Hand-over note, visit to the online home-goods brand

They want a low-priced robot that vacuums and wet-wipes a flat in one run: hard floors, short rugs, pet hair. They sell only through marketplaces, 100,000 a year. Every unit travels by courier, and returns eat their margin. The main causes are hair-jammed brushes, tired batteries and water leaks.

What they need:
- The body fits within 360 mm across, brush tips not counted. It is at most 85 mm high over everything, to go under sofas.
- At most 3 kg empty. Allow 0.35 kg for dirt and water.
- 90 minutes on a charge at normal suction. The listing will say 25 W.
- Travel at 0.25 m/s or more, in tidy lanes, not at random.
- Dirt is lifted over a width of at least 120 mm, and wall edges are swept on both sides. The wet wipe is at least 240 mm wide.
- At least 350 ml of dust and 140 ml of water.
- It crosses 10 mm door sills and stops at stairs.
- No water comes out when it is parked, carried on its side or turned over.
- The owner can clear hair from everything that turns on the floor, and change brushes and battery, with one screwdriver at most.
- It starts from a phone or from keys on top.
- In its carton it survives a 0.8 m drop. The battery needs UN 38.3 papers for parcel transport.

It must use the dock they already stock: 19 V, 0.6 A, two sprung contacts 68 mm apart and 12 mm high, 54 mm behind the robot's front edge, and a 38 kHz infrared beacon.

Cost aim: USD 55 ex works, packed, without the dock. Processes and suppliers are open.

# The design

**What the floor and the battery ask for**

1. *Push.* Full, the robot weighs 2.4 + 0.35 = 2.75 kg, or 27 N. Rolling takes about 0.1 × 27 = 2.7 N and the mop 0.5 × 3 N = 1.5 N, so the wheels must push with 4.2 N.
2. *Energy.* 90 minutes at 25 W is 37.5 Wh. Four 18650 cells in series give 14.4 V × 3.2 Ah = 46.1 Wh. With 2.6 Ah they would give 37.4 Wh and leave no reserve. Three of 3.2 Ah would stop after 83 minutes.

**Staying under the sofa**

3. *Gyroscope and wheel counts, no laser turret.* A turret 20 mm high would leave 65 mm for the body. The battery and the board over it need more: floor top at 12, pack roof at 52.4, board at 55, shell ceiling at 70 for plugs and leads. The turret would also strain the USD 55. The price is a map that drifts.
4. *Bin out of the back.* A bin that lifts out through the top needs a hatch, and a water joint to a mop left underneath. A bin that slides out rearward carries tank and mop with it, so air and dirt cross the joint, but no water.

**A roller between two driven wheels**

5. *Motors beside the axles.* The wheel wells leave 199 mm between them and the roller's hood takes 160. Motors in line with the wheels would have to share the other 39 mm, and each is 31 long. Even a 360 mm body gives only 79 mm, while two motors with 15 mm of gearbox each need 92. So each motor lies ahead of its wheel, parallel to the axle, with a flat gear case outboard.
6. *Wheel drive.* Three stages of 13:50 give 56.9:1, so 4,900 rpm becomes 86 rpm, or 0.29 m/s on 65 mm tyres. The rated 0.15 N m at each wheel pushes with 2 × 0.15 / 0.0325 = 9.2 N against the 4.2 N needed. The 0.4 N m peak puts 27 N on the last gear's teeth, and a current limit holds it there in a jam: 27 / (4 × 0.6 × 0.3) = 38 MPa at their roots, where moist PA6 yields at about 45. With all 27 N on one wheel, 11.5 mm inboard of the main bearing, the axle sees 40 MPa in bending at its most stressed section, the 4 mm clip groove. Its sharp corners may treble that, to 120 against the 240 or so that 303 steel endures.
7. *Arms pivot on the motor's axis.* The motor only turns in place, so its leads hardly move. With 56.7 mm to the axle, 26° lets the wheel drop 25 mm. The spring and the wheel's own weight press the tyre down with less than 4 N. The lighter wheel carries an estimated 4.3 N, so the robot's weight should keep the arm on its upper stop; the margin is thin and has to be tested. If the arm sags, it needs a weaker spring. A switch reports a dropped wheel.
8. *Floating roller.* The blades are 135 mm long and reach 1 mm into the floor. A fixed roller would dig into rugs, so housing, motor and gears form a deck on two trailing arms that lifts the roller about 4 mm. A soft silicone boot joins its throat to the bin bay.

**Edges, sills and stairs**

9. *Two side brushes* turn at about 150 rpm through 33.6:1 and sweep 331 mm across. Their drives are identical. The left motor's leads are crossed in its plug, so the brushes turn against each other.
10. *Nose.* The bumper's underside is 14 mm up. A 25° ramp and two skids lift the caster onto a sill. Three cliff sensors look down, at the nose and ahead of each tyre.
11. *Bumper.* It moves 4 mm back and floats 2.3 mm sideways. Switches at ±40° tell a frontal hit from a side one. Obstacle sensors and dock receivers look through one dark window.

**Air and water in one drawer**

12. *Air* goes from the roller through the bin's flap, a foam and a pleated filter, and a duct over the roller to a 15 W brushless blower. Of the six drive motors only this one is brushless, since it runs fastest. The other five are brushed, for cost.
13. *Water is pushed out by air.* A tank that drains by gravity leaks when tipped, and a water pump needs a wet joint. A small air pump stays in the robot and feeds the shut tank through a check valve. Four more valves drip onto the cloth. They open at 30 mbar, while the 145 mm wide tank on its side makes 14.
14. *Volumes.* Dust: 133 × 79 × 47 mm less the filter holder and bosses is about 400 ml. Water: 4,400 mm² × 38 mm less bosses is about 160 ml.

**Making 100,000 a year**

- Shells, chassis, housings, bin: ABS, injection moulded. Most walls carry 0.6 to 1° of draft, and edges where the mould halves shut on each other lean 4°.
- Key cap and window: polycarbonate, moulded.
- Side gear cases, caster fork, roller coupling, end cap and bin latch: moulded acetal. Caster roller: PA6. Roller core: PP.
- Gears: moulded acetal clusters, PA6 output gears, hobbed brass pinions. One design of axle, with one pair of bearing sizes, serves both wheels and the roller's driven end, which saves cost.
- Tyres and roller blades: TPE moulded over hub and core. Brush hubs: PP moulded over their tufts.
- Seals: pressed silicone and rubber. Foam, felt, cloth and flap: die-cut.
- Metal: turned stainless axles, headed caster stem and mop studs, stamped nickel-plated brass charging plates, coiled springs.
- Bought: motors, blower, pump, battery pack, bearings, sensors, switches, valves, pleated filter, screws.

**Leads**

- Most plug in near the main board's edges, with slack at the wheel arms.
- Two-pin plugs differ in series wherever a swap would do harm.
- The pack has an 80 mm lead, so it comes right out before it is unplugged.

**Assembly**

1. Build wheel, roller and brush drives on the bench.
2. Fit charging plates, cliff sensors, speaker, pump, bump switches and caster to the chassis.
3. Lay in the wheel arms, screw on their housings, hook the springs.
4. Lay in the roller deck and cap its two pivots. Add hose, fan, side drives and duct.
5. Fit sensors, main board and leads, then slide in the bin.
6. Screw on the upper shell from below, then fit bumper, strip and top plate.
7. Add battery, door, roller, guard, brushes and mop.

*Service:* the guard and the caster pull off by hand. Each side brush has one screw and the battery door two.

**Check against the brief**

- Across: 320 mm of 360, met. Height: 75.8 mm over the key surround, 76 with a key pressed, of 85, met.
- Mass: 2.4 kg estimated, of 3, met. The 0.35 kg of contents is in the push and axle figures.
- Run time: 46.1 / 25 = 1.84 h, met on paper, still to be tested. Whether normal suction takes 25 W has yet to be summed from the loads. Over the 37.5 Wh for 90 minutes, 8.6 Wh or 19% is left for losses and an ageing pack. The 3.2 Ah cells cost more than 2.6 Ah ones and charge for longer. Highest suction takes about 37 W and runs an hour and a quarter.
- Speed: 0.29 m/s against 0.25, met. Lanes: to be tested, once a gyroscope is chosen; the model has none yet.
- Pick-up: 135 mm against 120, met. Wipe: the cloth is about 270 mm wide, but the outer valves drip only 58 mm from its middle, so how wide it gets wet is to be tested. Under 240 mm, the plate needs channels that lead the water outward.
- Wall edges: a brush on each side, whose tips reach 93.5 + 72 = 165.5 mm from the middle, 5.5 mm past the bumper. With a reach of 66 mm they would end 0.5 mm inside the body's width and miss the last strip along a wall. At 72 mm they still pass 11 mm ahead of the tyres, where these stand on the floor. A wheel that hangs comes into their way, but its switch stops the drives. Met along a wall that the robot follows within 5.5 mm; how closely it keeps to one is to be tested.
- Dust 400 ml against 350, water 160 ml against 140: met.
- Short rugs: missed when wiping. The mop rises only 2.5 mm, so its wet cloth drags over them; it needs a lift.
- Sill: missed on paper, to be tested. The nose is shaped for 12 mm, but the roller's guard and the brush hubs hang only 4 mm over the floor. Grip is limited too: the lighter wheel carries only an estimated 4.3 N, so the tyres may slip at about 6 N, before the motors reach their limit. A 65 mm tyre needs a grip of 1.04 to climb a square 10 mm edge, and 6 N on 8.6 N is 0.7. So the tyres have lugs 2.5 mm deep, with gaps of 5 mm that run straight across. Draft narrows them to 4.7 mm at the tyre's middle, so a square corner enters by about 2.4 mm; gaps of 3 mm would take only 1.4, and two staggered rows would hold a straight edge out. Whether they hook over the edge has to be tried; they run louder. The guard gets there before the tyres, though: on a sill narrower than the 75 mm from caster to guard, the caster has left it by then, and a blunt front that ended 8.9 mm up would run against the edge. So the guard's front slopes up to 10.2 mm, past the belly at 9.5. Whether the tyres can then push the guard over has to be tried too. On these sums it fails: before release, guard and hubs need gentler slopes and the tyres more load, worked out against the push that lifts them.
- Stairs: sensors fitted, to be tested.
- Leaks: missed just after wiping. The shut tank then still holds up to 30 mbar, and on its side the water adds 14, so a little drips out. A parked tank that warms by 10 °C gains about 35 mbar (1,013 × 10 / 293) and can drip too. Without such pressure the valves hold, on paper. A membrane vent in the tank's lid, tight to water, must bleed it off when the pump stops; its size has to be worked out against the pump's flow.
- Owner service: met for roller and caster. Met for side brushes and battery with one driver: standard 2.2 and 2.9 screws have cross recesses of sizes 0 and 1, so the brushes have 2.9 screws like the battery door, in a 6 mm post on an 8.4 mm shaft. Missed for the drive wheels: the well's wall is 1.5 mm away, so they can't come off, and hair behind them must be picked out through a gap of about 1 mm. Arm and housing must become one unit that unscrews from below, so that the wheel can be pulled off; the chassis must be reworked for it.
- Keys: met, by a two-way rocker. Phone: to be tested, since the main board is drawn without its parts and a Wi-Fi module has still to be chosen.
- Dock: plates 68 mm apart, 54 mm behind the nose, 9 mm up, so they press the 12 mm high contacts in by 3; two receivers. Met if the contacts give that much, which the buyer must confirm. Charging is to take 16.8 × 0.5 = 8.4 W of the dock's 11.4.
- Carton drop: to be tested, once a carton and its padding are drawn. The battery sits in a closed well with about 1 mm round it.
- UN 38.3: open until the pack's supplier sends the papers.
- Cost: not costed, so the USD 55 isn't shown; parts, tools and packing have to be quoted.

Trade-offs I accept: the wheel axis lies 10 mm behind the middle, so the nose swings wider than the body when turning. The boot must follow a throat that rises 5.9 mm, which needs a life test. There is no stop button; the power key, a dropped wheel or a cliff stops the drives.

I still have to draw two changes named above, the tank's vent and the wheel unit that unscrews from below; the model below lacks them, and both hold up its release. So do the sill and the rugs.

design.py (build123d, millimetres) builds the pieces and their assembly, and ends with product, the parts list, where each made piece names the folder of its shop programs. Its other words: bodies: what moves as one, the first standing still; joins: how the copies of a body hold; joints: a tree, each at 0 in the pose drawn; stops: copies that meet at the end of a range; couples: gears, screws, belts and cables; followers: pushed along until they touch; rolls: how it runs on the floor; springs: their two ends; cables: drawn only; order: each copy with the way it comes from, and how far; show: about six seconds of the product at work; along: threaded on before the wire is fixed; bends: pressed aside as the other moves; in_place: wound, tied or threaded where it sits; yearly: how many are made in a year; spec: the ratings, loads, sizes and flows of such a product; drives: what moves each axis; tools: tool points with their payload. Part 1 of 4:

FILE: design.py
"""Slim robot vacuum and mop: +y is ahead, the origin lies on the floor under the middle of the disc."""
import functools
import math

from build123d import *


# Mouldings
WALL = 2
THICK = 2.5
THIN = 1.6
DRAFT = 1
DEEP_DRAFT = 0.6
SHUT_OFF = 4  # lean of an edge along which the halves of the mould shut on each other
COVE = WALL / 2  # radius of the inside corners between walls
GAP = 0.3
GATE_ROOM = 0.6  # left free for the stub of a gate
PRESS, PEG_PRESS, PIN_PRESS = 0.09, 0.06, 0.03  # interference in a moulding: of a bearing, of a pivot, of a gear pin
LARGE, SMALL, TINY = 2.9, 2.2, 2  # thread-forming screws
PILOT = {LARGE: 2.3, SMALL: 1.75, TINY: 1.55}
CLEAR = {LARGE: 3.2, SMALL: 2.5, TINY: 2.1}
BOSS = {LARGE: 6.4, SMALL: 5.2, TINY: 4.6}
SIDES = (-1, 1)  # left, right

# Outside
BUMPER_R = 160
RIM_R = 158
BODY_R = 152
TOP_R = 147.7
TOP_FLAT_R = 137
BUMPER_END = -3.5
RIM_END = [(147, -7.5), (170, -13)]  # the slanted end of the rear rim
PANEL_Y = 99.5
PANEL = (19.5, 55.5)
KEY = (14, 50)
KEY_PITCH = 23
HEIGHT = 75
FLOOR = 9.5  # underside of the chassis
FLOOR_TOP = FLOOR + THICK
RIM_FOOT = 16
SHOULDER = 60
LEDGE = 68
RIM_TOP = LEDGE + GAP + WALL
DECK = HEIGHT - THICK
CEILING = DECK - THICK
DECK_R = 136
SKIRT_FOOT, SKIRT_Y = 57, 22  # the short skirt behind the bumper
TOP_PEG, TOP_PEGS = 3, [(x, y) for y in (75, -85) for x in (-75, 75)]
TOP_PEG_FIT, TOP_PEG_ROOM = 0.2, 1.5  # play of a peg where it locates, and where it is free
VENT = (24, 2.4)  # exhaust slots
VENTS = [(y, 37 + 4.6 * row) for y in (-42, -70) for row in range(5)]

# Keys
KEY_PIVOT = DECK - 1 - GAP  # the cap rests on its two switches, and its trunnions float
KEY_TOP = HEIGHT + 0.6
KEY_BOARD_TOP = 65.5
KEY_BOARD = (-17, 17, -27, 19)
KEY_SCREW_X = 13
TACT_H, TACT_TRAVEL = 5, 0.25
KEY_TILT = round(math.degrees(TACT_TRAVEL / (KEY_PITCH / 2)), 1)

# Bumper
TRAVEL = 4
KITE = [(0, 0), (-2.3, -1.7), (0, -TRAVEL), (2.3, -1.7)]  # where it floats: out, to the left, back, to the right
LIP_R, LIP_FOOT = 144, LEDGE + 0.6
STRIP_R = 146
STRIP_BOSS_R, STRIP_BOSS_TOP = 156.3, 23.5
STRIP_ANGLES = (-70, -45, -20, 20, 45, 70)
STOP_PEG = (148.5, 12, 3.2)  # x, y, diameter
WINDOW = (268, 17, 44)  # width, height, middle
BUMPER_SPRING_X, BUMPER_SPRING_Z = 36, STRIP_BOSS_TOP
BUMPER_SPRING_Y = (133, 151.5)  # its two seats
BUMP_ANGLE, BUMP_Z = 40, 16.4  # a switch faces outward at each shoulder
TONGUE_R, TONGUE_X, TONGUE_FOOT, TONGUE_NOTCH = 138, (-6, 4), 19, (81, 103)  # the bumper's tongues, which work them
SWITCH_PITCH, SWITCH_T, SWITCH_LEVER, SWITCH_REST, SWITCH_SWING, SWITCH_PRESS = 6.5, 5.8, 17, 12.5, 10.5, 2.7
SWITCH_HINGE = (-5.4, 5.3, SWITCH_T / 2)
SWITCH_TERMINAL = 5.08

# Chassis
BODY_Y = -TRAVEL  # the body's front is concentric with the bumper when that is pushed in
STEP = RIM_FOOT + GAP
STEP_R = 143.3
RAMP_Y, RAMP_R, RAMP_ANGLE = -11, 140.6, 25  # the belly rises to the nose on a cone about this point
SKID_X, SKID_Y, SKID_W, SKID_FOOT = 20.8, (106, 114), 2.8, 3  # two skids lift the caster onto a sill of 12
TOWER_TOP, TOWER_D = 56, 11.6
TOWERS = [(s * x, y) for x, y in ((52, 131), (122.5, 73.5), (121, -57), (88, -100)) for s in SIDES]
BAY_X, BAY_TOP, BAY_FRONT = 76, 62, -29.5
RAIL_X, SILL_Y = 70, -44
BATTERY = (70, 38, 38)
BATTERY_AT = (33, 60)
BATTERY_ROOF = FLOOR_TOP + BATTERY[2] + 0.4 + WALL
PLUG_BAY, PLUG_BAY_ROOF = (26, 62, 72, 90), 38  # the pack's lead and socket lie here
SOCKET, SOCKET_AT = (10.5, 5.6, 11, 5), (34, 86.2)  # length, width, and how far it stands under and over the roof
FLOOR_RIBS = [(-72, 70, 31, 32.2), (-91, 91, 90.4, 91.6), (-24.6, -23.4, 91, 118), (23.4, 24.6, 83, 118)]
GUSSETS = (-45, -82, -116)
CLIPS = [(-58, 105, 15), (58, 105, -15), (-90, -45, 75)]  # forks that hold the leads
CLIP_TOP = 22
DOOR = [(-15, 38), (81, 38), (81, 92), (23, 92), (23, 82), (-15, 82)]
DOOR_SCREWS, DOOR_CUP = [(-9.5, 46), (75.5, 72)], 8.6
DOOR_SEAT, DOOR_CUP_TOP = FLOOR + 2.6, FLOOR_TOP + 2.2
CONTACT = (16, 18, 0.5)  # charging plates
CONTACT_X, CONTACT_Y = 34, 106
CONTACT_TAB, CONTACT_FOLD, CONTACT_BEND, CONTACT_RELIEF, CONTACT_CORNER = 6, 3.5, 0.5, 0.5, 1.5
CLIFF, CLIFF_PANEL, CLIFF_SUNK = (15, 6, 7.3), 1.2, 2.2  # its height is that over its seat
CLIFFS = [(-111, 58.9, FLOOR_TOP), (0, 131.6, FLOOR_TOP + 2.6), (111, 58.9, FLOOR_TOP)]  # their seats: ahead of each tyre, and at the nose
CLIFF_LEAD = (104.3, 18.5)  # x and z where a lead leaves a wheel's well
EYE_R, EYE_Z, EYE_H = 148.6, 39.5, 9  # infrared sensors behind the window
OBSTACLE_ANGLES, DOCK_ANGLES = (-52, 0, 52), (-9, 9)
EYE_PEG, EYE_PEGS = 1.4, [(-3.5, 2.25), (3.5, 2.25)]  # they aim each sensor
SPEAKER_D, SPEAKER_AT = 28, (-101, -75)
PUMP_AT, PUMP_EAR, PUMP_SPOUT, PUMP_Z = (96, -66), 13, 5.5, 22
HOSE, HOSE_BEND, HOSE_TOP = (3.35, 5), 7, 57  # it arches over the roller's deck
NOZZLE = (68, 41.5)  # x, z
BOARD_Z, BOARD_T = 55, 1.6
BOARD_OUTLINE = [(1, 30), (31.5, 30), (31.5, 39), (74, 39), (74, 77), (52, 77), (52, 116), (41, 127), (-41, 127), (-52, 116), (-52, 85), (-29, 85), (1, 38.5)]
BOARD_POSTS = [(-46, 97), (46, 97), (5.5, 34), (27, 34)]  # they stand clear of the battery's well
ROOF_RESTS = [(46, 48), (64, 72)]
BOARD_RESTS = [(-12, 119), (12, 119)]
PLUGS = {"battery": (37, 44.5, 0), "roller": (22, 44.5, 0), "right wheel": (47.5, 58, 90), "right drop": (47.5, 70.5, 90), "pump": (47.5, 78, 90), "right brush": (47.5, 88, 90),
         "dock": (31, 122.5, 0), "bump": (21.5, 122.5, 0), "eyes": (7, 122.5, 0), "cliffs": (-9, 122.5, 0), "left brush": (-47.5, 107, 90), "left wheel": (-38.5, 89.5, 0),
         "left drop": (-25, 90, 0), "fan": (-6.5, 65, 90), "speaker": (0.5, 52.5, 90), "keys": (9, 61, 0)}  # x, y, turn
# Plugs of two pins differ in their series wherever a swapped lead would do harm
PLUG_SERIES = {**dict.fromkeys(PLUGS, "PH"), "battery": "XH", "dock": "XH", "pump": "EH", "left drop": "ZH", "right drop": "ZH", "speaker": "PicoBlade"}
PLUG_PITCH = {"PH": 2, "XH": 2.5, "EH": 2.5, "ZH": 1.5, "PicoBlade": 1.25}  # JST's and Molex's standard pitches
KEY_PLUG_Y, ENCODER_PLUG_Y = -23, 8.6

# Gear trains: (pinion, wheel) from the motor on
MODULE, BRUSH_MODULE = 0.6, 0.5
SHIFT, BACKLASH = 0.3, 0.05
WHEEL_TRAIN = [(13, 50), (13, 50), (13, 50)]
ROLLER_TRAIN = [(13, 30), (16, 30), (16, 28)]
BRUSH_TRAIN = [(10, 60), (10, 56)]
FACE, PINION_FACE, GEAR_STEP, GEAR_Z, PINION_Z = 3.5, 4, 4, 0.5, 0.3
GEAR_PIN = 2
GEAR_RECESS, WEB_GATE, DIMPLE_GATE, DIMPLE_D = 0.9, 8, 4.5, 2.4  # a gear's gate lies sunk, at this radius: in its web, or in a dimple if it has none
CASE_RIM, CASE_INSIDE, COVER_T = 5.5, 13, 1.8
WHEEL_MOTOR = dict(d=24.4, length=30.8, boss=6.4, boss_h=1.7, shaft=2, knurl=0.04, reach=7, screw=3, pitch=0.5, screw_r=8.5, tab=3.6)  # size 370
ROLLER_MOTOR = dict(d=27.7, length=37.8, boss=10, boss_h=2, shaft=2.3, knurl=0, reach=12, screw=2.5, pitch=0.45, screw_r=8, tab=5)  # size 385
BRUSH_MOTOR = dict(d=32, length=19.5, boss=6.4, boss_h=1.7, shaft=2, knurl=0.04, reach=7, screw=2.5, pitch=0.45, screw_r=8, tab=3.6)  # size 500
MOTOR_THREAD, SHAFT_PRESS = 3.5, 0.02  # depth of the motors' threads; interference on a plain shaft
MAIN_BEARING, END_BEARING, ROLLER_BEARING = (5, 11, 5), (3, 7, 3), (4, 13, 5)
AXLE_D, AXLE_SHOULDER, HUB_FLATS, GEAR_FLATS = 5, 4, 4, 3.5
AXLE_END, AXLE_HUB, AXLE_GEAR, AXLE_COLLAR, AXLE_TIP = -13, -3.7, 8.5, 12.6, 15.8
AXLE_GROOVE = (4, 3.05, 3.8)  # for a DIN 6799 clip
AXLE_SCREW, AXLE_THREAD, AXLE_DRILL, AXLE_DEPTH = 2.5, 5.5, 2.05, 7.5
HUB_END = 1.5

# Drive wheels
WHEEL_D, WHEEL_W, HUB_D = 65, 16, 56
WHEEL_X, WHEEL_Y, WHEEL_Z = 109, -10, WHEEL_D / 2
TREADS, TREAD_DEPTH, TREAD_GAP = 16, 2.5, 5  # the gaps run straight across, so a sill's square corner enters by half their width
ARM_X = 120  # inside floor of the gear case
ARM_DROP = 26  # degrees
SLEEVE_R, SLEEVE_END = 14.2, -24
PIVOT_D, PIVOT_PIN, PIVOT_FOOT, PIVOT_BOSS = 4, 8, 6.5, 10
HORN_R, HORN_EYE = 27, 3.3
FIN = (-5.25, -2.75, 29.5)  # front, back, height
WELL_X = 99.5
WELL = [(WELL_X, -44.5), (138, -44.5), (138, 37), (130.3, 41), (130.3, 62.5), (WELL_X, 62.5)]
WELL_ROOF = 53.1
WELL_SCREWS = [(94.5, 29), (143.6, 28), (108, -49.3)]
ARM_SPRING_X, ARM_SPRING_END = ARM_X + CASE_RIM - 1, -34
ENCODER_D, ENCODER_BORE, ENCODER_T, ENCODER_Z, MOTOR_TAB_R = 26, 4, 1.2, -34.4, 9.5
MAGNET, MAGNET_GAP = (WHEEL_MOTOR["shaft"] - SHAFT_PRESS, 12, 3), 6.2  # bore, diameter, thickness; behind the motor

# Side brushes
BRUSH_X, BRUSH_Y, BRUSH_R = 93.5, 83, 72
BRUSH_TURN = 9
TUFT_TIP, STRANDS = 9, 9
TUFT_ROOT, TUFT_T, TUFT_START, TUFT_Z, TUFT_SLOPE = 4.4, 1.4, 7, 7.2, 9  # free, their tips would lie 4 under the floor
HUB_FOOT, HUB_TOP, HUB_ARM, HUB_NECK, HUB_WEB = 4, 8.4, 17, 13, 1.2
POST, POST_FOOT, BRUSH_SHAFT = 6, 7.7, 8.4
SIDE_TURN = 45
SIDE_FOOT, SIDE_RIM = 24, 34.2
SIDE_GEAR_Z = SIDE_FOOT + THIN + 0.4
SIDE_PIN, SIDE_PIN_FOOT = 12, SIDE_FOOT - 0.8
HUB_GATE = 2.8  # radius at which the cluster's hub is gated
SIDE_EARS = (-20, 54)  # from the motor, along the train
FELT = (13.2, 1)

# Roller
ROLLER_R, ROLLER_HALF = 19.2, 70
ROLLER_BITE, ROLLER_TURN = 1, 33  # how far blades and bristles reach into the floor, and how the roller stands
ROLLER_Z = ROLLER_R - ROLLER_BITE
CORE_D, CORE_BORE, HEX = 18, 11.2, 11
VEE, VEE_ANGLE = 3.5, 22
TUFTS, TUFT_PITCH, TUFT_D = 16, 8, 2.4  # in each row
HOOD_R, HOOD_X = 22.5, (-84.4, 76)
THROAT_X, THROAT_Y, THROAT_TOP = 42, -23, ROLLER_Z + HOOD_R + 0.5
INLET = (68, 12, 30)  # width, height, middle
INLET_CORNER, SPOUT, BOOT_NECK = 4, (1.2, 2.2), 2.5  # the spout's wall and length; the wall of the boot's neck
BOOT_FOLD = (7, 3.4)  # its crest: outward from the opening, and back from the throat
DECK_PIVOT, DECK_LIFT = (61, 18), 4  # y and z; degrees, which lift the roller by 4
DECK_ARMS, DECK_ARM, TRUNNION = (-76.5, 74.5), (3, 7), (4, 5)  # x of the arms; width and height of each; diameter and length
DECK_EARS, DECK_REAR, DECK_STOP_Y = (-68, 68), -28.2, -21.5  # its lower stops, their ends, and its upper stop
SADDLE_W, SADDLE_TOP, SADDLE_CAP, SADDLE_SCREW = 5.2, DECK_PIVOT[1] + 3, (-7.8, 4.3), 5.2  # its ends and its screw are measured from the pivot
ROLLER_LEAN, GABLE_T = 30, 2.4
ROLLER_EARS = [(16, -16), (16, 16)]
CAP_BLOCK = 10
GUARD_FOOT, GUARD_T, MOUTH = 4, 1.8, 15.5
GUARD_X, GUARD_Y, GUARD_SOLE = (-87.2, 75.8), (-25.4, 28), (-20.5, 17.5)
GUARD_NOSE = (25.5, 7.7)  # y and z from which its front rises at 45 degrees, past the belly
SNAP_X, SNAP_Y, SNAP_W, SNAP_TOP, BARB = 56, 23.5, 8, 23, 0.7

# Fan and duct
FAN_AT, FAN_R, FAN_FOOT, FAN_TOP, FAN_EYE = (-44, 62), 30, 19.5, 43, 26
FAN_EAR_R, FAN_EARS = 35, (40, 165, 305)
GROMMET = (4, 6, 9, 1.5)  # bore, hole, flange, thickness
FAN_SEAT = FAN_FOOT + 2 * GROMMET[3]
DUCT_FOOT, DUCT_TOP, DUCT_X, DUCT_Y, DUCT_NOSE = 48, 60.4, 33.6, -32, 19
DUCT_SCREWS = [(-46, -28.8), (46, -28.8)]
OUTLET = (64, 9.5, 55.5)  # width, height, middle
GASKET_T, GASKET_WEB, GASKET_ROOM = 3, 3.5, 2
INLET_LIP, OUTLET_LIP, LID_BEAD = 0.6, 0.45, (1.2, 0.7)  # how far the bin bends the lips of its two seals; width and height of the bead that seals its lid

# Caster
CASTER_Y, CASTER_TRAIL, CASTER_D, CASTER_W, CASTER_PIN = 108, 5.5, 22, 14, 3
CASTER_WELL, CASTER_ROOF, CASTER_BOSS, CASTER_CATCH = 35.6, 32, 38, 45
FORK_D, FORK_Z, FORK_CHEEK = 31, 24, 2.8
STEM_D, STEM_HEAD, STEM_TOP = 4, (7, 1.3), CASTER_CATCH + 3
STEM_GROOVE = (3.2, CASTER_CATCH - 1.8, CASTER_CATCH)  # two arms of the chassis snap into it
STEM_BARB, STEM_LAND = 0.35, 0.3  # how far their barbs reach in, with backs at 45 degrees that let the stem out again; the length of their crests

# Bin, tank and mop
BIN_X, BIN_FRONT = 75.5, DUCT_Y - GASKET_ROOM
BIN_FOOT, BIN_RIM, BIN_TOP = FLOOR_TOP + 0.2, 61.5, 63.5
DUST_X, DUST_Y = 60, -115
TANK_TOP, TANK_LEDGE, WELD_BEAD = 52, (-0.5, 1.2), 0.3  # the ledge that its lid is welded on, from and to
TANK_LID = TANK_TOP + WELD_BEAD
LID_HINGE, LID_OPEN, LID_LUG = (-121, 60), 155, 2.6
LID_EAR, LID_DIP = 3, 57.5  # the radius of the bin's ears round the lid's pins, and the height of its rim behind them
HOLDER_X, HOLDER_Y, HOLDER_FOOT, FOAM_T = 48, -76, 39.5, 2
HOLDER_TOP, HOLDER_BRIM = BIN_RIM - GASKET_ROOM, 2.4
FILLER, FILLER_D = (-45, -134), 14
NICHE_X, NICHE_Y, NICHE_MOUTH, SHELF, GRIP = 20, (-154.8, -141), 17, 34, 25  # the latch's niche in the bin's back, its floor, and the foot of the lip under it
LATCH_Y, LATCH_PAD, LATCH_TRAVEL, LATCH_PLAY, LATCH_CHEEK, LATCH_BOSS, CATCH_Y = -149, 48.5, 3, 0.25, 2.1, 4.6, -152.6
LATCH_BACK = NICHE_Y[1] - 0.05  # the seals press the bin against this face of the latch, so its play lies on the other side
LATCH_FOOT, LATCH_TOP = SHELF + LATCH_TRAVEL, BIN_TOP - 0.2
DISC_MAGNET = (6, 2)
LID_MAGNETS, MOP_MAGNETS = [(-55.3, -53), (55.3, -53)], [(-44, -97), (44, -97)]
VALVE_D, VALVE_NECK, VALVE_FLANGE, VALVE_BORE = 5, 3.1, 2.2, 3
DRIPS = [(x, -125) for x in (-58, -20, 20, 58)]
MOP_R, MOP_FRONT, CLOTH_T, MOP_FLOAT = 148, -50, 3, (-1, 2.5)  # the plate floats so far down and up
MOP_PEG, MOP_PEGS = 6, [(-45, -68), (45, -68), (-47, -133), (47, -133)]
STUD_D, STUD_HEAD, STUD_FOOT, STUD_TOP, STUD_WEB = 4, (6.5, 1.2), 5.6, 22, (8.4, 9.6)  # the web of the plate slides on the stud
STUD_GROOVE = (3.2, STUD_WEB[0] + MOP_FLOAT[0] - 0.65, STUD_WEB[0] + MOP_FLOAT[0])  # for a DIN 6799 clip
TAPE, TAPE_X, TAPE_R, TAPE_ANGLES = (80, 10, 0.8), (-90, 0, 90), 135, (-45, 0, 45)  # along the cloth's front edge and round its back
BIN_PULL = 130


def stations(train, module):
    """Where the axes of a gear train lie along its line, from the motor."""
    return [module * sum(map(sum, train[:n])) / 2 for n in range(len(train) + 1)]


def ratio(train):
    return math.prod(wheel / pinion for pinion, wheel in train)


def polar(r, angle, centre=(0, 0)):
    return centre[0] + r * math.cos(math.radians(angle)), centre[1] + r * math.sin(math.radians(angle))


def lean(height, angle=DEEP_DRAFT):
    """How far a wall's draft takes it over that height."""
    return height * math.tan(math.radians(angle))


def mirrored(points):
    """The points on the left, then on the right."""
    return [(s * x, *rest) for s in SIDES for x, *rest in points]


WHEEL_AXES, ROLLER_AXES, BRUSH_AXES = stations(WHEEL_TRAIN, MODULE), stations(ROLLER_TRAIN, MODULE), stations(BRUSH_TRAIN, BRUSH_MODULE)
PIVOT_Y = WHEEL_Y + WHEEL_AXES[-1]
WHEEL_CASE = [(WHEEL_AXES[0], 12.8), (WHEEL_AXES[1], 16.3), (WHEEL_AXES[3], 16.3)]  # inside: place along the train, radius
WHEEL_DOME = [(WHEEL_AXES[1], 5.5), (WHEEL_AXES[2], 16.3), (WHEEL_AXES[3], 16.3)]
WHEEL_COVER_SCREWS = [(-10, 0), *(polar(20.7, a, (WHEEL_AXES[3], 0)) for a in (-45, 45))]
ROLLER_CASE = [(ROLLER_AXES[0], 11), (ROLLER_AXES[3], 11)]
ROLLER_COVER_SCREWS = [(x, y) for x in (4, 31) for y in (-15.4, 15.4)]
SIDE_CASE = [(BRUSH_AXES[0], 11.2), (BRUSH_AXES[1], 16), (BRUSH_AXES[2], 15)]
FAN_POSTS = [polar(FAN_EAR_R, a, FAN_AT) for a in FAN_EARS]
STRIP_SCREWS = [polar(STRIP_BOSS_R, 90 - a) for a in STRIP_ANGLES]
SWITCH_TIP = polar(SWITCH_LEVER, SWITCH_REST, (SWITCH_HINGE[0], SWITCH_HINGE[1] + 0.15))
SADDLES = [(x + s * (DECK_ARM[0] / 2 + GAP + SADDLE_W / 2), DECK_PIVOT[0]) for s, x in zip(SIDES, DECK_ARMS)]
SADDLE_SCREWS = [(x, y - SADDLE_SCREW) for x, y in SADDLES]


def fin_back(height):
    """How far behind the pivot the dropped arm's fin lies, at that height over the pivot."""
    return FIN[1] / math.cos(math.radians(ARM_DROP)) + height * math.tan(math.radians(ARM_DROP))


DROP_SWITCH = (109, PIVOT_Y - fin_back(WELL_ROOF - WHEEL_Z + 4.5) + SWITCH_PRESS + 0.15 - SWITCH_TIP[1], WELL_ROOF)


def switch_holes(switch):
    return [(switch[0] + s * SWITCH_PITCH / 2, switch[1]) for s in SIDES]


# Frames of the units: z along the motor's shaft, x from the motor to the output
ARMS = {s: Plane((s * ARM_X, PIVOT_Y, WHEEL_Z), (0, -1, 0), (s, 0, 0)).location for s in SIDES}
ROLLER_DRIVE = Plane((HOOD_X[1] + WALL, *polar(ROLLER_AXES[-1], 90 - ROLLER_LEAN, (0, ROLLER_Z))), (0, *polar(1, -90 - ROLLER_LEAN)), (1, 0, 0)).location
SIDE_DRIVES = {s: Pos(s * BRUSH_X, BRUSH_Y) * Rot(0, 0, -90 + s * SIDE_TURN) * Pos(-BRUSH_AXES[-1], 0) for s in SIDES}
SIDE_SCREWS = [tuple((SIDE_DRIVES[s] * Pos(x, 0)).position)[:2] for s in SIDES for x in SIDE_EARS]
EYES = {a: Pos(*polar(EYE_R, 90 - a, (0, BODY_Y))) * Rot(0, 0, -a) for a in OBSTACLE_ANGLES + DOCK_ANGLES}
SHOULDER_FRAME = Rot(0, 0, -BUMP_ANGLE)  # at the right shoulder, y points outward
BUMP_SWITCH = (-SWITCH_TIP[0], TONGUE_R - GAP - SWITCH_TIP[1], BUMP_Z)  # in that frame
BUMP_SCREWS = [tuple((SHOULDER_FRAME * Pos(*hole)).position)[:2] for hole in switch_holes(BUMP_SWITCH)]
TAPES = [*(Pos(x, MOP_FRONT - WALL - TAPE[1] / 2) for x in TAPE_X), *(Rot(0, 0, a) * Pos(0, -TAPE_R) for a in TAPE_ANGLES)]
ALONG_X = Plane.YZ  # sketches in y and z, extruded along +x
ALONG_Y = Plane((0, 0, 0), (-1, 0, 0), (0, 1, 0))  # sketches in -x and z, extruded along +y


# Outlines

def rect(x0, x1, y0, y1, r=0):
    with BuildSketch() as sketch:
        with Locations(((x0 + x1) / 2, (y0 + y1) / 2)):
            Rectangle(abs(x1 - x0), abs(y1 - y0))
        if r:
            fillet(sketch.vertices(), r)
    return sketch.face()


def window(width, height, middle=0, r=0, more=0):
    """A rectangle about the y axis, grown by more."""
    return rect(-width / 2 - more, width / 2 + more, middle - height / 2 - more, middle + height / 2 + more, r + more if r else 0)


def disc(d, x=0, y=0):
    with BuildSketch() as sketch:
        with Locations((x, y)):
            Circle(d / 2)
    return sketch.face()


def pill(width, length, x=0, y=0, turn=90):
    with BuildSketch() as sketch:
        with Locations((x, y)):
            SlotOverall(length, width, rotation=turn)
    return sketch.face()


def poly(points, r=0, more=0):
    """A closed outline, grown by more, with corners of radius r. A point (x, y, radius) is reached by an arc."""
    with BuildSketch() as sketch:
        with BuildLine():
            for start, end in zip(points, [*points[1:], points[0]]):
                if len(end) == 3:
                    RadiusArc(start[:2], end[:2], end[2])
                else:
                    Line(start[:2], end)
        make_face()
        if more:
            offset(amount=more, kind=Kind.INTERSECTION)
        if r:
            fillet(sketch.vertices(), r)
    return sketch.face()


def hull(circles):
    """A band drawn round circles (x, y, r), which are listed anticlockwise."""
    normals = [math.degrees(math.atan2(b[1] - a[1], b[0] - a[0]) - math.acos((a[2] - b[2]) / math.dist(a[:2], b[:2])))
               for a, b in zip(circles, [*circles[1:], circles[0]])]
    with BuildSketch() as sketch:
        with BuildLine():
            for k, (x, y, r) in enumerate(circles):
                enter, leave, following = normals[k - 1], normals[k], circles[(k + 1) % len(circles)]
                CenterArc((x, y), r, enter, (leave - enter) % 360)
                Line(polar(r, leave, (x, y)), polar(following[2], leave, following))
        make_face()
    return sketch.face()


def train_outline(circles, more=0):
    """The outline of a gear case round its circles (x, r)."""
    row = [(x, 0, r + more) for x, r in circles]
    return hull(row + row[-2:0:-1])


def rounded(outline, r):
    with BuildSketch() as sketch:
        add(outline)
        fillet(sketch.vertices(), r)
    return sketch.face()


def teeth(count, module, shift, turn=0):
    """Involute teeth of 20 degrees; with turn 0 a tooth points along +x."""
    pressure, pitch = math.radians(20), module * count / 2
    base, tip, root = pitch * math.cos(pressure), pitch + module * (1 + shift), pitch - module * (1.25 - shift)

    def half(r):
        roll = math.acos(min(base / r, 1))
        return math.degrees((math.pi / 2 + 2 * shift * math.tan(pressure) - BACKLASH / module) / count + math.tan(pressure) - pressure - math.tan(roll) + roll)

    start = base if base > root + 0.1 else root
    with BuildLine() as tooth:
        for side in SIDES:
            ThreePointArc(*(polar(r, side * half(r)) for r in (start, (start + tip) / 2, tip)))
            if start > root:
                Line(*(polar(r, side * half(start)) for r in (root, start)))
        CenterArc((0, 0), tip, -half(tip), 2 * half(tip))
        CenterArc((0, 0), root, half(start), 360 / count - 2 * half(start))
    return Face(Wire([edge.rotate(Axis.Z, turn + 360 * k / count) for k in range(count) for edge in tooth.edges()]))


def axle_flats(across, more=0):
    """The axle's section at a pair of flats."""
    return (disc(AXLE_D + 2 * more) & window(across, AXLE_D + 1, more=more)).face()


def hexagon(flats, turn=0):
    with BuildSketch() as sketch:
        RegularPolygon(flats / 2, 6, major_radius=False, rotation=turn)
    return sketch.face()


# Features

def prism(outline, start, end, taper=0, on=Plane.XY, tip=0, root=0):
    """The outline at start, extruded to end and narrowing on its way by the taper. tip rounds the edges of its end; root blends it into the face that it stands on."""
    way = Vector(0, 0, math.copysign(1, end - start))
    base = Plane((0, 0, 0), z_dir=way)
    with BuildPart() as block:
        extrude(outline, abs(end - start), dir=way)
        if taper:
            draft(block.faces().sort_by(Axis.Z)[1:-1], base, taper)
        if tip:
            fillet(block.edges().group_by(Axis((0, 0, 0), way))[-1], tip)
        if root:
            extrude(window(4 * BUMPER_R, 4 * BUMPER_R), WALL, dir=-way)
            fillet(block.faces().sort_by(SortBy.AREA)[-2].inner_wires()[0].edges(), root)
            split(bisect_by=base)
    return on.location * Pos(0, 0, start) * block.solid()


def turned(profile, x=0, y=0, rounds={}):
    """The profile (r, z) revolved about the upright through x, y. rounds gives radii to corners of the profile, by their numbers."""
    with BuildSketch() as section:
        add(poly(profile))
        for n, r in rounds.items():
            fillet(section.vertices().sort_by_distance(profile[n][:2])[0], r)
    with BuildPart() as body:
        revolve(Plane.XZ * section.face(), Axis.Z)
    return Pos(x, y) * body.solid()


def frame(width, height, corner, profile):
    """The profile (outward, z) led round an opening with round corners."""
    with BuildPart() as ring:
        sweep(Plane.XZ * Pos(width / 2, 0) * poly(profile), window(width, height, 0, corner).outer_wire())
    return ring.solid()


def pad(outline, start, end, taper=DRAFT, on=Plane.XY, **blends):
    add(prism(outline, start, end, taper, on, **blends))


def pocket(outline, start, end, taper=DRAFT, on=Plane.XY, **blends):
    add(prism(outline, start, end, taper, on, **blends), mode=Mode.SUBTRACT)


def posts(places, d, start, end, taper=DEEP_DRAFT, **blends):
    with Locations(*places):
        pad(disc(d), start, end, taper, **blends)


def holes(places, d, start, end, taper=0):
    with Locations(*places):
        pocket(disc(d), start, end, taper)


def pilots(places, screw, mouth, end):
    holes(places, PILOT[screw], mouth, end, DEEP_DRAFT)


def bosses(places, screw, start, end, depth):
    """Screw bosses from start to end, each with a pilot hole of that depth in its end."""
    posts(places, BOSS[screw], start, end)
    pilots(places, screw, end, end - math.copysign(depth, end - start))


def both_sides(solid, mode=Mode.ADD):
    add([solid, solid.mirror(Plane.YZ)], mode=mode)


# The skin

def rim_outside(r):
    """Ledge, step, chamfer, shoulder and side of the glossy rim."""
    return [(r - 5.5, RIM_TOP), (r - 5, RIM_TOP - 0.8), (r - 2.8, RIM_TOP - 2), (r - 0.6, SHOULDER, 19), (r, RIM_FOOT)]


def rim_inside(r):
    return [(r - WALL, RIM_FOOT), (r - WALL - 0.6, SHOULDER), (r - 4.2, LEDGE - 1.2, -17), (r - 6, LEDGE + GAP)]


def make_top_plate():
    edge = RIM_TOP + GAP
    with BuildPart() as plate:
        add(turned([(0, HEIGHT), (TOP_FLAT_R, HEIGHT), (TOP_R - 0.05, edge + 1.4, 20), (TOP_R, edge), (TOP_R - 2.4, edge), (TOP_FLAT_R, DECK, -22), (0, DECK)]))
        pocket(pill(*PANEL, 0, PANEL_Y), DECK, HEIGHT, 0)
        chamfer(plate.edges(Select.LAST).group_by(Axis.Z)[0], 2 * GATE_ROOM)  # leads in the key's surround, and clears its gate
        add(turned([(0, DECK), (8, DECK), (3, DECK + GATE_ROOM), (0, DECK + GATE_ROOM)]), mode=Mode.SUBTRACT)  # over the upper shell's sprue
        posts(TOP_PEGS, TOP_PEG, DECK, DECK - 3, 0)  # locating pegs
    return plate.part


def behind_rim_end(back=0):
    (x0, y0), (x1, y1) = RIM_END
    return prism(poly([(-x1, -x1), (x1, -x1), (x1, y1 - back), (x0, y0 - back), (-x0, y0 - back), (-x1, y1 - back)]), RIM_FOOT, DECK, DEEP_DRAFT)


@functools.cache
def rim_room():
    """What lies inside the rear rim."""
    ceiling = LEDGE - WALL
    return turned([(0, RIM_FOOT), *rim_inside(RIM_R), (TOP_R + 2.6, LEDGE + GAP), (TOP_R + 2.4, ceiling), (0, ceiling)], rounds={5: COVE}) & behind_rim_end(WALL)


def bin_door():
    """The opening for the bin in the rear rim, and its lead-in."""
    top = BIN_TOP + GAP
    return (prism(rect(-BAY_X - 0.6, BAY_X + 0.6, -180, -100), RIM_FOOT, top, DEEP_DRAFT)
            + (turned([(RIM_R - 2.4, top), (RIM_R + 1, top), (RIM_R + 1, top + 2)]) & prism(rect(-BAY_X, BAY_X, -170, -100), 0, HEIGHT)))


@functools.cache
def shell_room():
    """All that is open under the upper shell."""
    ceiling, inside, beside = LEDGE - WALL, BODY_R - WALL, BODY_R + 0.3 + lean(WHEEL_Z - RIM_FOOT, SHUT_OFF)
    with BuildPart() as room:
        add(rim_room())
        add(turned([(0, RIM_FOOT), (inside + 0.2, RIM_FOOT), (inside - 0.4, ceiling), (0, ceiling)], y=BODY_Y, rounds={2: COVE}) & prism(rect(-170, 170, -15, 170), 0, HEIGHT))
        add(turned([(0, ceiling - 1), (DECK_R + 6, ceiling - 1), (DECK_R + 6, ceiling), (DECK_R + 2.5, ceiling), (DECK_R - 1, CEILING), (0, CEILING)], rounds={3: COVE + WALL, 4: THICK / 2}))
        add(prism(disc(2 * beside, 0, BODY_Y), RIM_FOOT, WHEEL_Z, SHUT_OFF) & prism(rect(-170, 170, -18, 170), 0, HEIGHT))  # the chassis' wall
        pad(rect(-180, 180, SKIRT_Y - lean(SKIRT_FOOT - RIM_FOOT, SHUT_OFF), 180), RIM_FOOT, SKIRT_FOOT, SHUT_OFF)  # the sensors look out under the skirt
        add(bin_door())
        both_sides(prism(rect(NICHE_X - LATCH_CHEEK - 2, NICHE_X + 1, 3.5 - RIM_R, CATCH_Y), BIN_TOP + GAP, RIM_TOP), Mode.SUBTRACT)  # leaves square strikes for the latch
    return room.part


def vent_slots(start, end):
    return [prism(pill(VENT[1], VENT[0], y, z, 0), start, end, 0, ALONG_X) for y, z in VENTS]


def make_upper_shell():
    under = CEILING
    with BuildPart() as shell:
        add(turned([(0, RIM_FOOT), (0, LEDGE), (TOP_R + 0.2, LEDGE), (TOP_R + 0.5, RIM_TOP), *rim_outside(RIM_R)]) & behind_rim_end())
        add(turned([(0, WHEEL_Z), (BODY_R, WHEEL_Z), (BODY_R - 0.4, LEDGE - 0.6), (BODY_R - 1, LEDGE), (0, LEDGE)], y=BODY_Y) & prism(rect(-170, 170, -10.5, 170), 0, HEIGHT))
        add(turned([(0, LEDGE - 1), (DECK_R + 6, LEDGE - 1), (DECK_R + 6, LEDGE), (DECK_R + 3.5, LEDGE), (DECK_R, DECK), (0, DECK)], rounds={3: THICK / 2, 4: THICK / 2 + THICK}))
        add(shell_room(), mode=Mode.SUBTRACT)
        add(vent_slots(120, 165) + vent_slots(-120, -165), mode=Mode.SUBTRACT)
        posts(TOWERS[:4], BOSS[LARGE], LEDGE - 1, TOWER_TOP)
        posts(TOWERS[4:], BOSS[LARGE], under + 1, TOWER_TOP)
        pilots(TOWERS[:4], LARGE, TOWER_TOP, LEDGE - 1.5)
        pilots(TOWERS[4:], LARGE, TOWER_TOP, under)
        with Locations((-RAIL_X + 5, 0), (RAIL_X - 5, 0)):
            pad(rect(-0.7, 0.7, -112, BIN_FRONT - 2), under, BIN_TOP + GAP, DEEP_DRAFT)  # ribs that guide the bin
        for y, end in ((-20, 90), (20, 28)):
            pad(rect(-90, end, y - 0.6, y + 0.6), under, under - 2, 0)  # stiffening ribs
        with Locations(FAN_AT):
            for turn in (0, 90):
                pad(pill(1.4, 18, turn=turn), under, DUCT_TOP + THIN, DEEP_DRAFT)  # holds the duct on the fan
        pad(rect(-KEY_SCREW_X, KEY_SCREW_X, PANEL_Y - 2.3, PANEL_Y + 2.3), under, under - 1.4, 0)
        bosses([(s * KEY_SCREW_X, PANEL_Y) for s in SIDES], SMALL, under, KEY_BOARD_TOP, 5.8)
        pocket(pill(KEY[0] + 1, KEY[1] + 2, 0, PANEL_Y), DECK, under - 1.4, 0)  # at its ends it leaves room for the key's gate
        pocket(pill(2.3, 6, PANEL_Y, KEY_PIVOT + 2 - GAP), -KEY[0] / 2 - 2.4, KEY[0] / 2 + 2.4, 0, ALONG_X)  # seats of the key's trunnions
        holes(TOP_PEGS[:1], TOP_PEG + TOP_PEG_FIT, DECK, under)  # locates the top plate
        pocket(pill(TOP_PEG + TOP_PEG_FIT, TOP_PEG + TOP_PEG_ROOM, *TOP_PEGS[1], 0), DECK, under, 0)  # a slot toward that hole keeps it from turning
        holes(TOP_PEGS[2:], TOP_PEG + TOP_PEG_ROOM, DECK, under)
    return shell.part


def bumper_window(more=0, taper=DEEP_DRAFT):
    """The opening for the infrared window; it narrows toward the front."""
    return prism(window(*WINDOW, 5, more), 75, BUMPER_R + 5, taper, ALONG_Y)


def bumper_ends():
    """What lies ahead of the bumper's ends, which have slanted top corners and bevelled edges."""
    end = BUMPER_END
    with BuildPart() as ahead:
        pad(poly([(end, RIM_FOOT), (180, RIM_FOOT), (180, HEIGHT), (end + 7, HEIGHT), (end + 0.6, SHOULDER + 3)]), -180, 180, 0, ALONG_X)
        both_sides(prism(poly([(BUMPER_R - 3.6, end - 1), (BUMPER_R + 2, end - 1), (BUMPER_R + 2, end + 3.6)]), 0, HEIGHT), Mode.SUBTRACT)
    return ahead.part


def make_bumper():
    seat = BUMPER_SPRING_Y[1]
    with BuildPart() as bumper:
        add(turned([(LIP_R, LIP_FOOT), (LIP_R, RIM_TOP), *rim_outside(BUMPER_R), *rim_inside(BUMPER_R)], rounds={-1: WALL, -2: WALL}))
        add(bumper_ends(), mode=Mode.INTERSECT)
        add(bumper_window(), mode=Mode.SUBTRACT)
        with Locations(*(Rot(0, 0, -a) for a in STRIP_ANGLES)):
            pad(pill(BOSS[SMALL], 5.6, 0, STRIP_BOSS_R + 0.2), STRIP_BOSS_TOP, RIM_FOOT)
        pilots(STRIP_SCREWS, SMALL, RIM_FOOT, STRIP_BOSS_TOP - 1.5)
        for s in SIDES:
            add(prism(disc(7.5, s * BUMPER_SPRING_X, BUMPER_SPRING_Z), BUMPER_R - 4, seat, DRAFT, ALONG_Y) & prism(disc(2 * BUMPER_R - WALL), 0, HEIGHT))  # spring seat and peg
            pad(disc(4.4, s * BUMPER_SPRING_X, BUMPER_SPRING_Z), seat, seat - 6, 2, ALONG_Y)
        for end, foot in ((BUMPER_R - 1.2, STRIP_BOSS_TOP - WALL), (TONGUE_R + WALL, TONGUE_FOOT)):
            both_sides(SHOULDER_FRAME * prism(rect(*TONGUE_X, TONGUE_R, end), STRIP_BOSS_TOP, foot, DEEP_DRAFT))  # tongues that work the switches
        for r, z in ((BUMPER_R - WALL, STRIP_BOSS_TOP), (BUMPER_R - WALL, STRIP_BOSS_TOP - WALL), (TONGUE_R + WALL, STRIP_BOSS_TOP - WALL)):
            x, y, _ = point(SHOULDER_FRAME, sum(TONGUE_X) / 2, r)
            fillet([bumper.edges().sort_by_distance((s * x, y, z))[0] for s in SIDES], COVE)
    return bumper.part


def window_band(outer, inner):
    """A ring that leans as the bumper's side does; radii at the bumper's foot."""
    return turned([(outer, RIM_FOOT), (outer - 0.6, SHOULDER), (inner - 0.6, SHOULDER), (inner, RIM_FOOT)])


def make_infrared_window():  # dyed black, and clear to infrared
    inside = BUMPER_R - WALL - 0.05
    with BuildPart() as pane:
        add(window_band(BUMPER_R - 0.1, inside - 0.5) & bumper_window(-0.15))
        add(window_band(inside, inside - 1.4) & bumper_window(1.5, 0))  # the flange that is bonded behind the opening
    return pane.part


def make_bumper_strip():
    foot = RIM_FOOT - WALL
    with BuildPart() as strip:
        add(turned([(0, foot), (BUMPER_R - 1.5, foot), (BUMPER_R - 0.5, foot + 1), (BUMPER_R - 0.5, RIM_FOOT), (0, RIM_FOOT)]))
        holes([(0, -TRAVEL / 2)], 2 * STRIP_R, foot, RIM_FOOT)
        add(prism(poly([(-170, 170), (-170, 8), (-157, BUMPER_END), (-155, BUMPER_END), (-144, 0), (144, 0), (155, BUMPER_END), (157, BUMPER_END), (170, 8), (170, 170)]), 0, HEIGHT), mode=Mode.INTERSECT)
        holes(STRIP_SCREWS, CLEAR[SMALL], foot, RIM_FOOT)
        posts(mirrored([STOP_PEG[:2]]), STOP_PEG[2], RIM_FOOT, RIM_FOOT + 3, 0)
    return strip.part


def make_key_surround():
    with BuildPart() as surround:
        pad(pill(PANEL[0] - 0.2, PANEL[1] - 0.2), DECK, KEY_TOP + 0.2, 0)
        chamfer(surround.edges().group_by(Axis.Z)[-1], 1.9, 0.8, reference=surround.faces().sort_by(Axis.Z)[-1])
        pocket(pill(KEY[0] + 0.55, KEY[1] + 0.55), DECK, KEY_TOP + 1, DEEP_DRAFT)
    return surround.part


def make_key_cap():
    foot, roof = KEY_PIVOT - 1, KEY_TOP - THIN
    with BuildPart() as cap:
        pad(pill(*KEY), foot, KEY_TOP, DEEP_DRAFT)
        fillet(cap.edges().group_by(Axis.Z)[-1], 0.6)
        pad(disc(2, 0, KEY_PIVOT), -KEY[0] / 2 - 2.2, KEY[0] / 2 + 2.2, 0, ALONG_X)  # trunnions
        pocket(pill(KEY[0] - 2.6, KEY[1] - 2.6), foot, roof, tip=THIN / 2)
        posts([(0, s * KEY_PITCH / 2) for s in SIDES], 2.4, roof, KEY_BOARD_TOP + TACT_H)  # press the switches
        posts([(0, 0)], 2.6, roof, KEY_BOARD_TOP + 2)  # light guide
    return cap.part


TUFT_PLACES = [Rot(0, 0, 120 * k) * Pos(TUFT_START, 0, TUFT_Z) * Rot(0, TUFT_SLOPE, 0) for k in range(3)]
TUFT_KNEE = (TUFT_Z - TUFT_T / 2 - 0.05) / math.sin(math.radians(TUFT_SLOPE))  # from here on a tuft lies on the floor
TUFT_END = polar(BRUSH_R - polar(TUFT_KNEE, TUFT_SLOPE, (TUFT_START, 0))[0], TUFT_SLOPE, (TUFT_KNEE, 0))
TUFT_LENGTH = TUFT_END[0]


def tuft_outline():
    return poly([(0, -TUFT_ROOT / 2), (TUFT_LENGTH, -TUFT_TIP / 2), (TUFT_LENGTH, TUFT_TIP / 2), (0, TUFT_ROOT / 2)])


def make_side_tuft():
    """It is straight as bought, and is drawn as the floor bends it."""
    part = 0.3  # the strands part after this share of their length
    line = [(0, 0), (TUFT_KNEE, 0), TUFT_END]
    with BuildPart() as tuft:
        pad(poly([(x, z - TUFT_T / 2) for x, z in line] + [(x, z + TUFT_T / 2) for x, z in line[::-1]]), -TUFT_TIP, TUFT_TIP, 0, Plane.XZ)
        add(prism(tuft_outline(), -TUFT_T, TUFT_Z), mode=Mode.INTERSECT)
        for k in range(1, STRANDS):
            across = k / STRANDS - 0.5
            root = across * (TUFT_ROOT + part * (TUFT_TIP - TUFT_ROOT))
            pocket(poly([(part * TUFT_LENGTH, root), (TUFT_LENGTH, across * TUFT_TIP - 0.2), (TUFT_LENGTH, across * TUFT_TIP + 0.2)]), -TUFT_T, TUFT_Z, 0)
    return tuft.part


# Chassis

def ramp():
    """What lies under the cone of the nose."""
    rise = RIM_FOOT - WALL - FLOOR
    return turned([(RAMP_R, FLOOR), (BUMPER_R, FLOOR), (BUMPER_R, FLOOR + rise), (RAMP_R + rise / math.tan(math.radians(RAMP_ANGLE)), FLOOR + rise)], y=RAMP_Y)


def under_ledge(reach=170):
    """The step round the underside, in which the bumper's strip slides, and the ramp of the nose."""
    foot = STEP_R - lean(STEP - FLOOR_TOP, SHUT_OFF)
    return turned([(foot - THICK, FLOOR), (foot, FLOOR_TOP), (STEP_R, STEP), (reach, STEP), (reach, FLOOR)], y=BODY_Y, rounds={2: COVE}) + ramp()


def over_floor():
    """The room inside that step, over the floor and its ramp."""
    top, r = STEP + WALL, STEP_R - 1.8
    wall = turned([(0, FLOOR_TOP), (r - lean(top - FLOOR_TOP, SHUT_OFF), FLOOR_TOP), (r, top), (0, top)])
    floor = turned([(0, FLOOR_TOP), (RAMP_R, FLOOR_TOP), polar(20, RAMP_ANGLE, (RAMP_R, FLOOR_TOP)), (0, WHEEL_Z)], rounds={1: 2 * THICK})
    with BuildPart() as room:
        add(Pos(0, BODY_Y) * Rot(0, 0, -90) * wall & Pos(0, RAMP_Y) * Rot(0, 0, -90) * floor)
        side = room.faces().filter_by(GeomType.CONE).sort_by(SortBy.AREA)[-1]
        fillet(side.edges().filter_by(lambda edge: edge.bounding_box().max.Z < top - COVE), COVE)
    return room.part


def stem_arms():
    """The slab from which the two arms of the caster's catch are cut."""
    return prism(window(12, 3, CASTER_Y), CASTER_BOSS, CASTER_CATCH, SHUT_OFF)


def battery_well(more=0):
    x, y = BATTERY_AT
    return rect(x - BATTERY[0] / 2 - 1 - more, x + BATTERY[0] / 2 + 1 + more, y - BATTERY[1] / 2 - 1 - more, y + BATTERY[1] / 2 + 1 + more, 2 + more)


def plug_bay(more=0):
    x0, x1, y0, y1 = PLUG_BAY
    return rect(x0 - more, x1 + more, y0 - more, y1 + more, 2 + more)


def door_outline(more=0):
    return poly(DOOR, 2.5 + more, more)


def chassis_wells():
    """The rooms that open downward: for battery, door, caster, cliff sensors and the screws of shell and board."""
    bore, low, neck, high = STEM_D / 2 + 0.05, STEM_GROOVE[1], STEM_D / 2 - STEM_BARB, CASTER_CATCH - STEM_BARB
    gate_notch = rect(BATTERY_AT[0] - 4, BATTERY_AT[0] + 4, DOOR[0][1] - 0.2 - GATE_ROOM, BATTERY_AT[1])  # for the door's gate, and for a fingernail
    return [prism(battery_well(), FLOOR_TOP, BATTERY_ROOF - WALL, DEEP_DRAFT, tip=COVE) + prism(plug_bay(), FLOOR_TOP, PLUG_BAY_ROOF - WALL, DEEP_DRAFT, tip=COVE - GAP),
            prism((door_outline(0.2) + gate_notch).face(), FLOOR, FLOOR_TOP), *(prism(disc(DOOR_CUP + 0.4, *at), FLOOR_TOP, DOOR_CUP_TOP) for at in DOOR_SCREWS),
            prism(disc(CASTER_WELL, 0, CASTER_Y), FLOOR, CASTER_ROOF, DRAFT, tip=COVE),
            turned([(0, CASTER_ROOF), (bore + 0.4, CASTER_ROOF), (bore + 0.1, CASTER_ROOF + 0.4), (bore, low), (neck, high - STEM_LAND), (neck, high), (0, high)], y=CASTER_Y),
            *(Pos(x, y) * prism(window(CLIFF[0] + 2.4, CLIFF[1], more=0.25), FLOOR, seat - CLIFF_PANEL, DRAFT) for x, y, seat in CLIFFS),
            *(prism(disc(TOWER_D - 2 * WALL, *at), FLOOR, TOWER_TOP - WALL, DEEP_DRAFT) for at in TOWERS),
            *(prism(disc(3.4, *at), FLOOR, BOARD_Z - 12, DEEP_DRAFT) for at in BOARD_POSTS)]
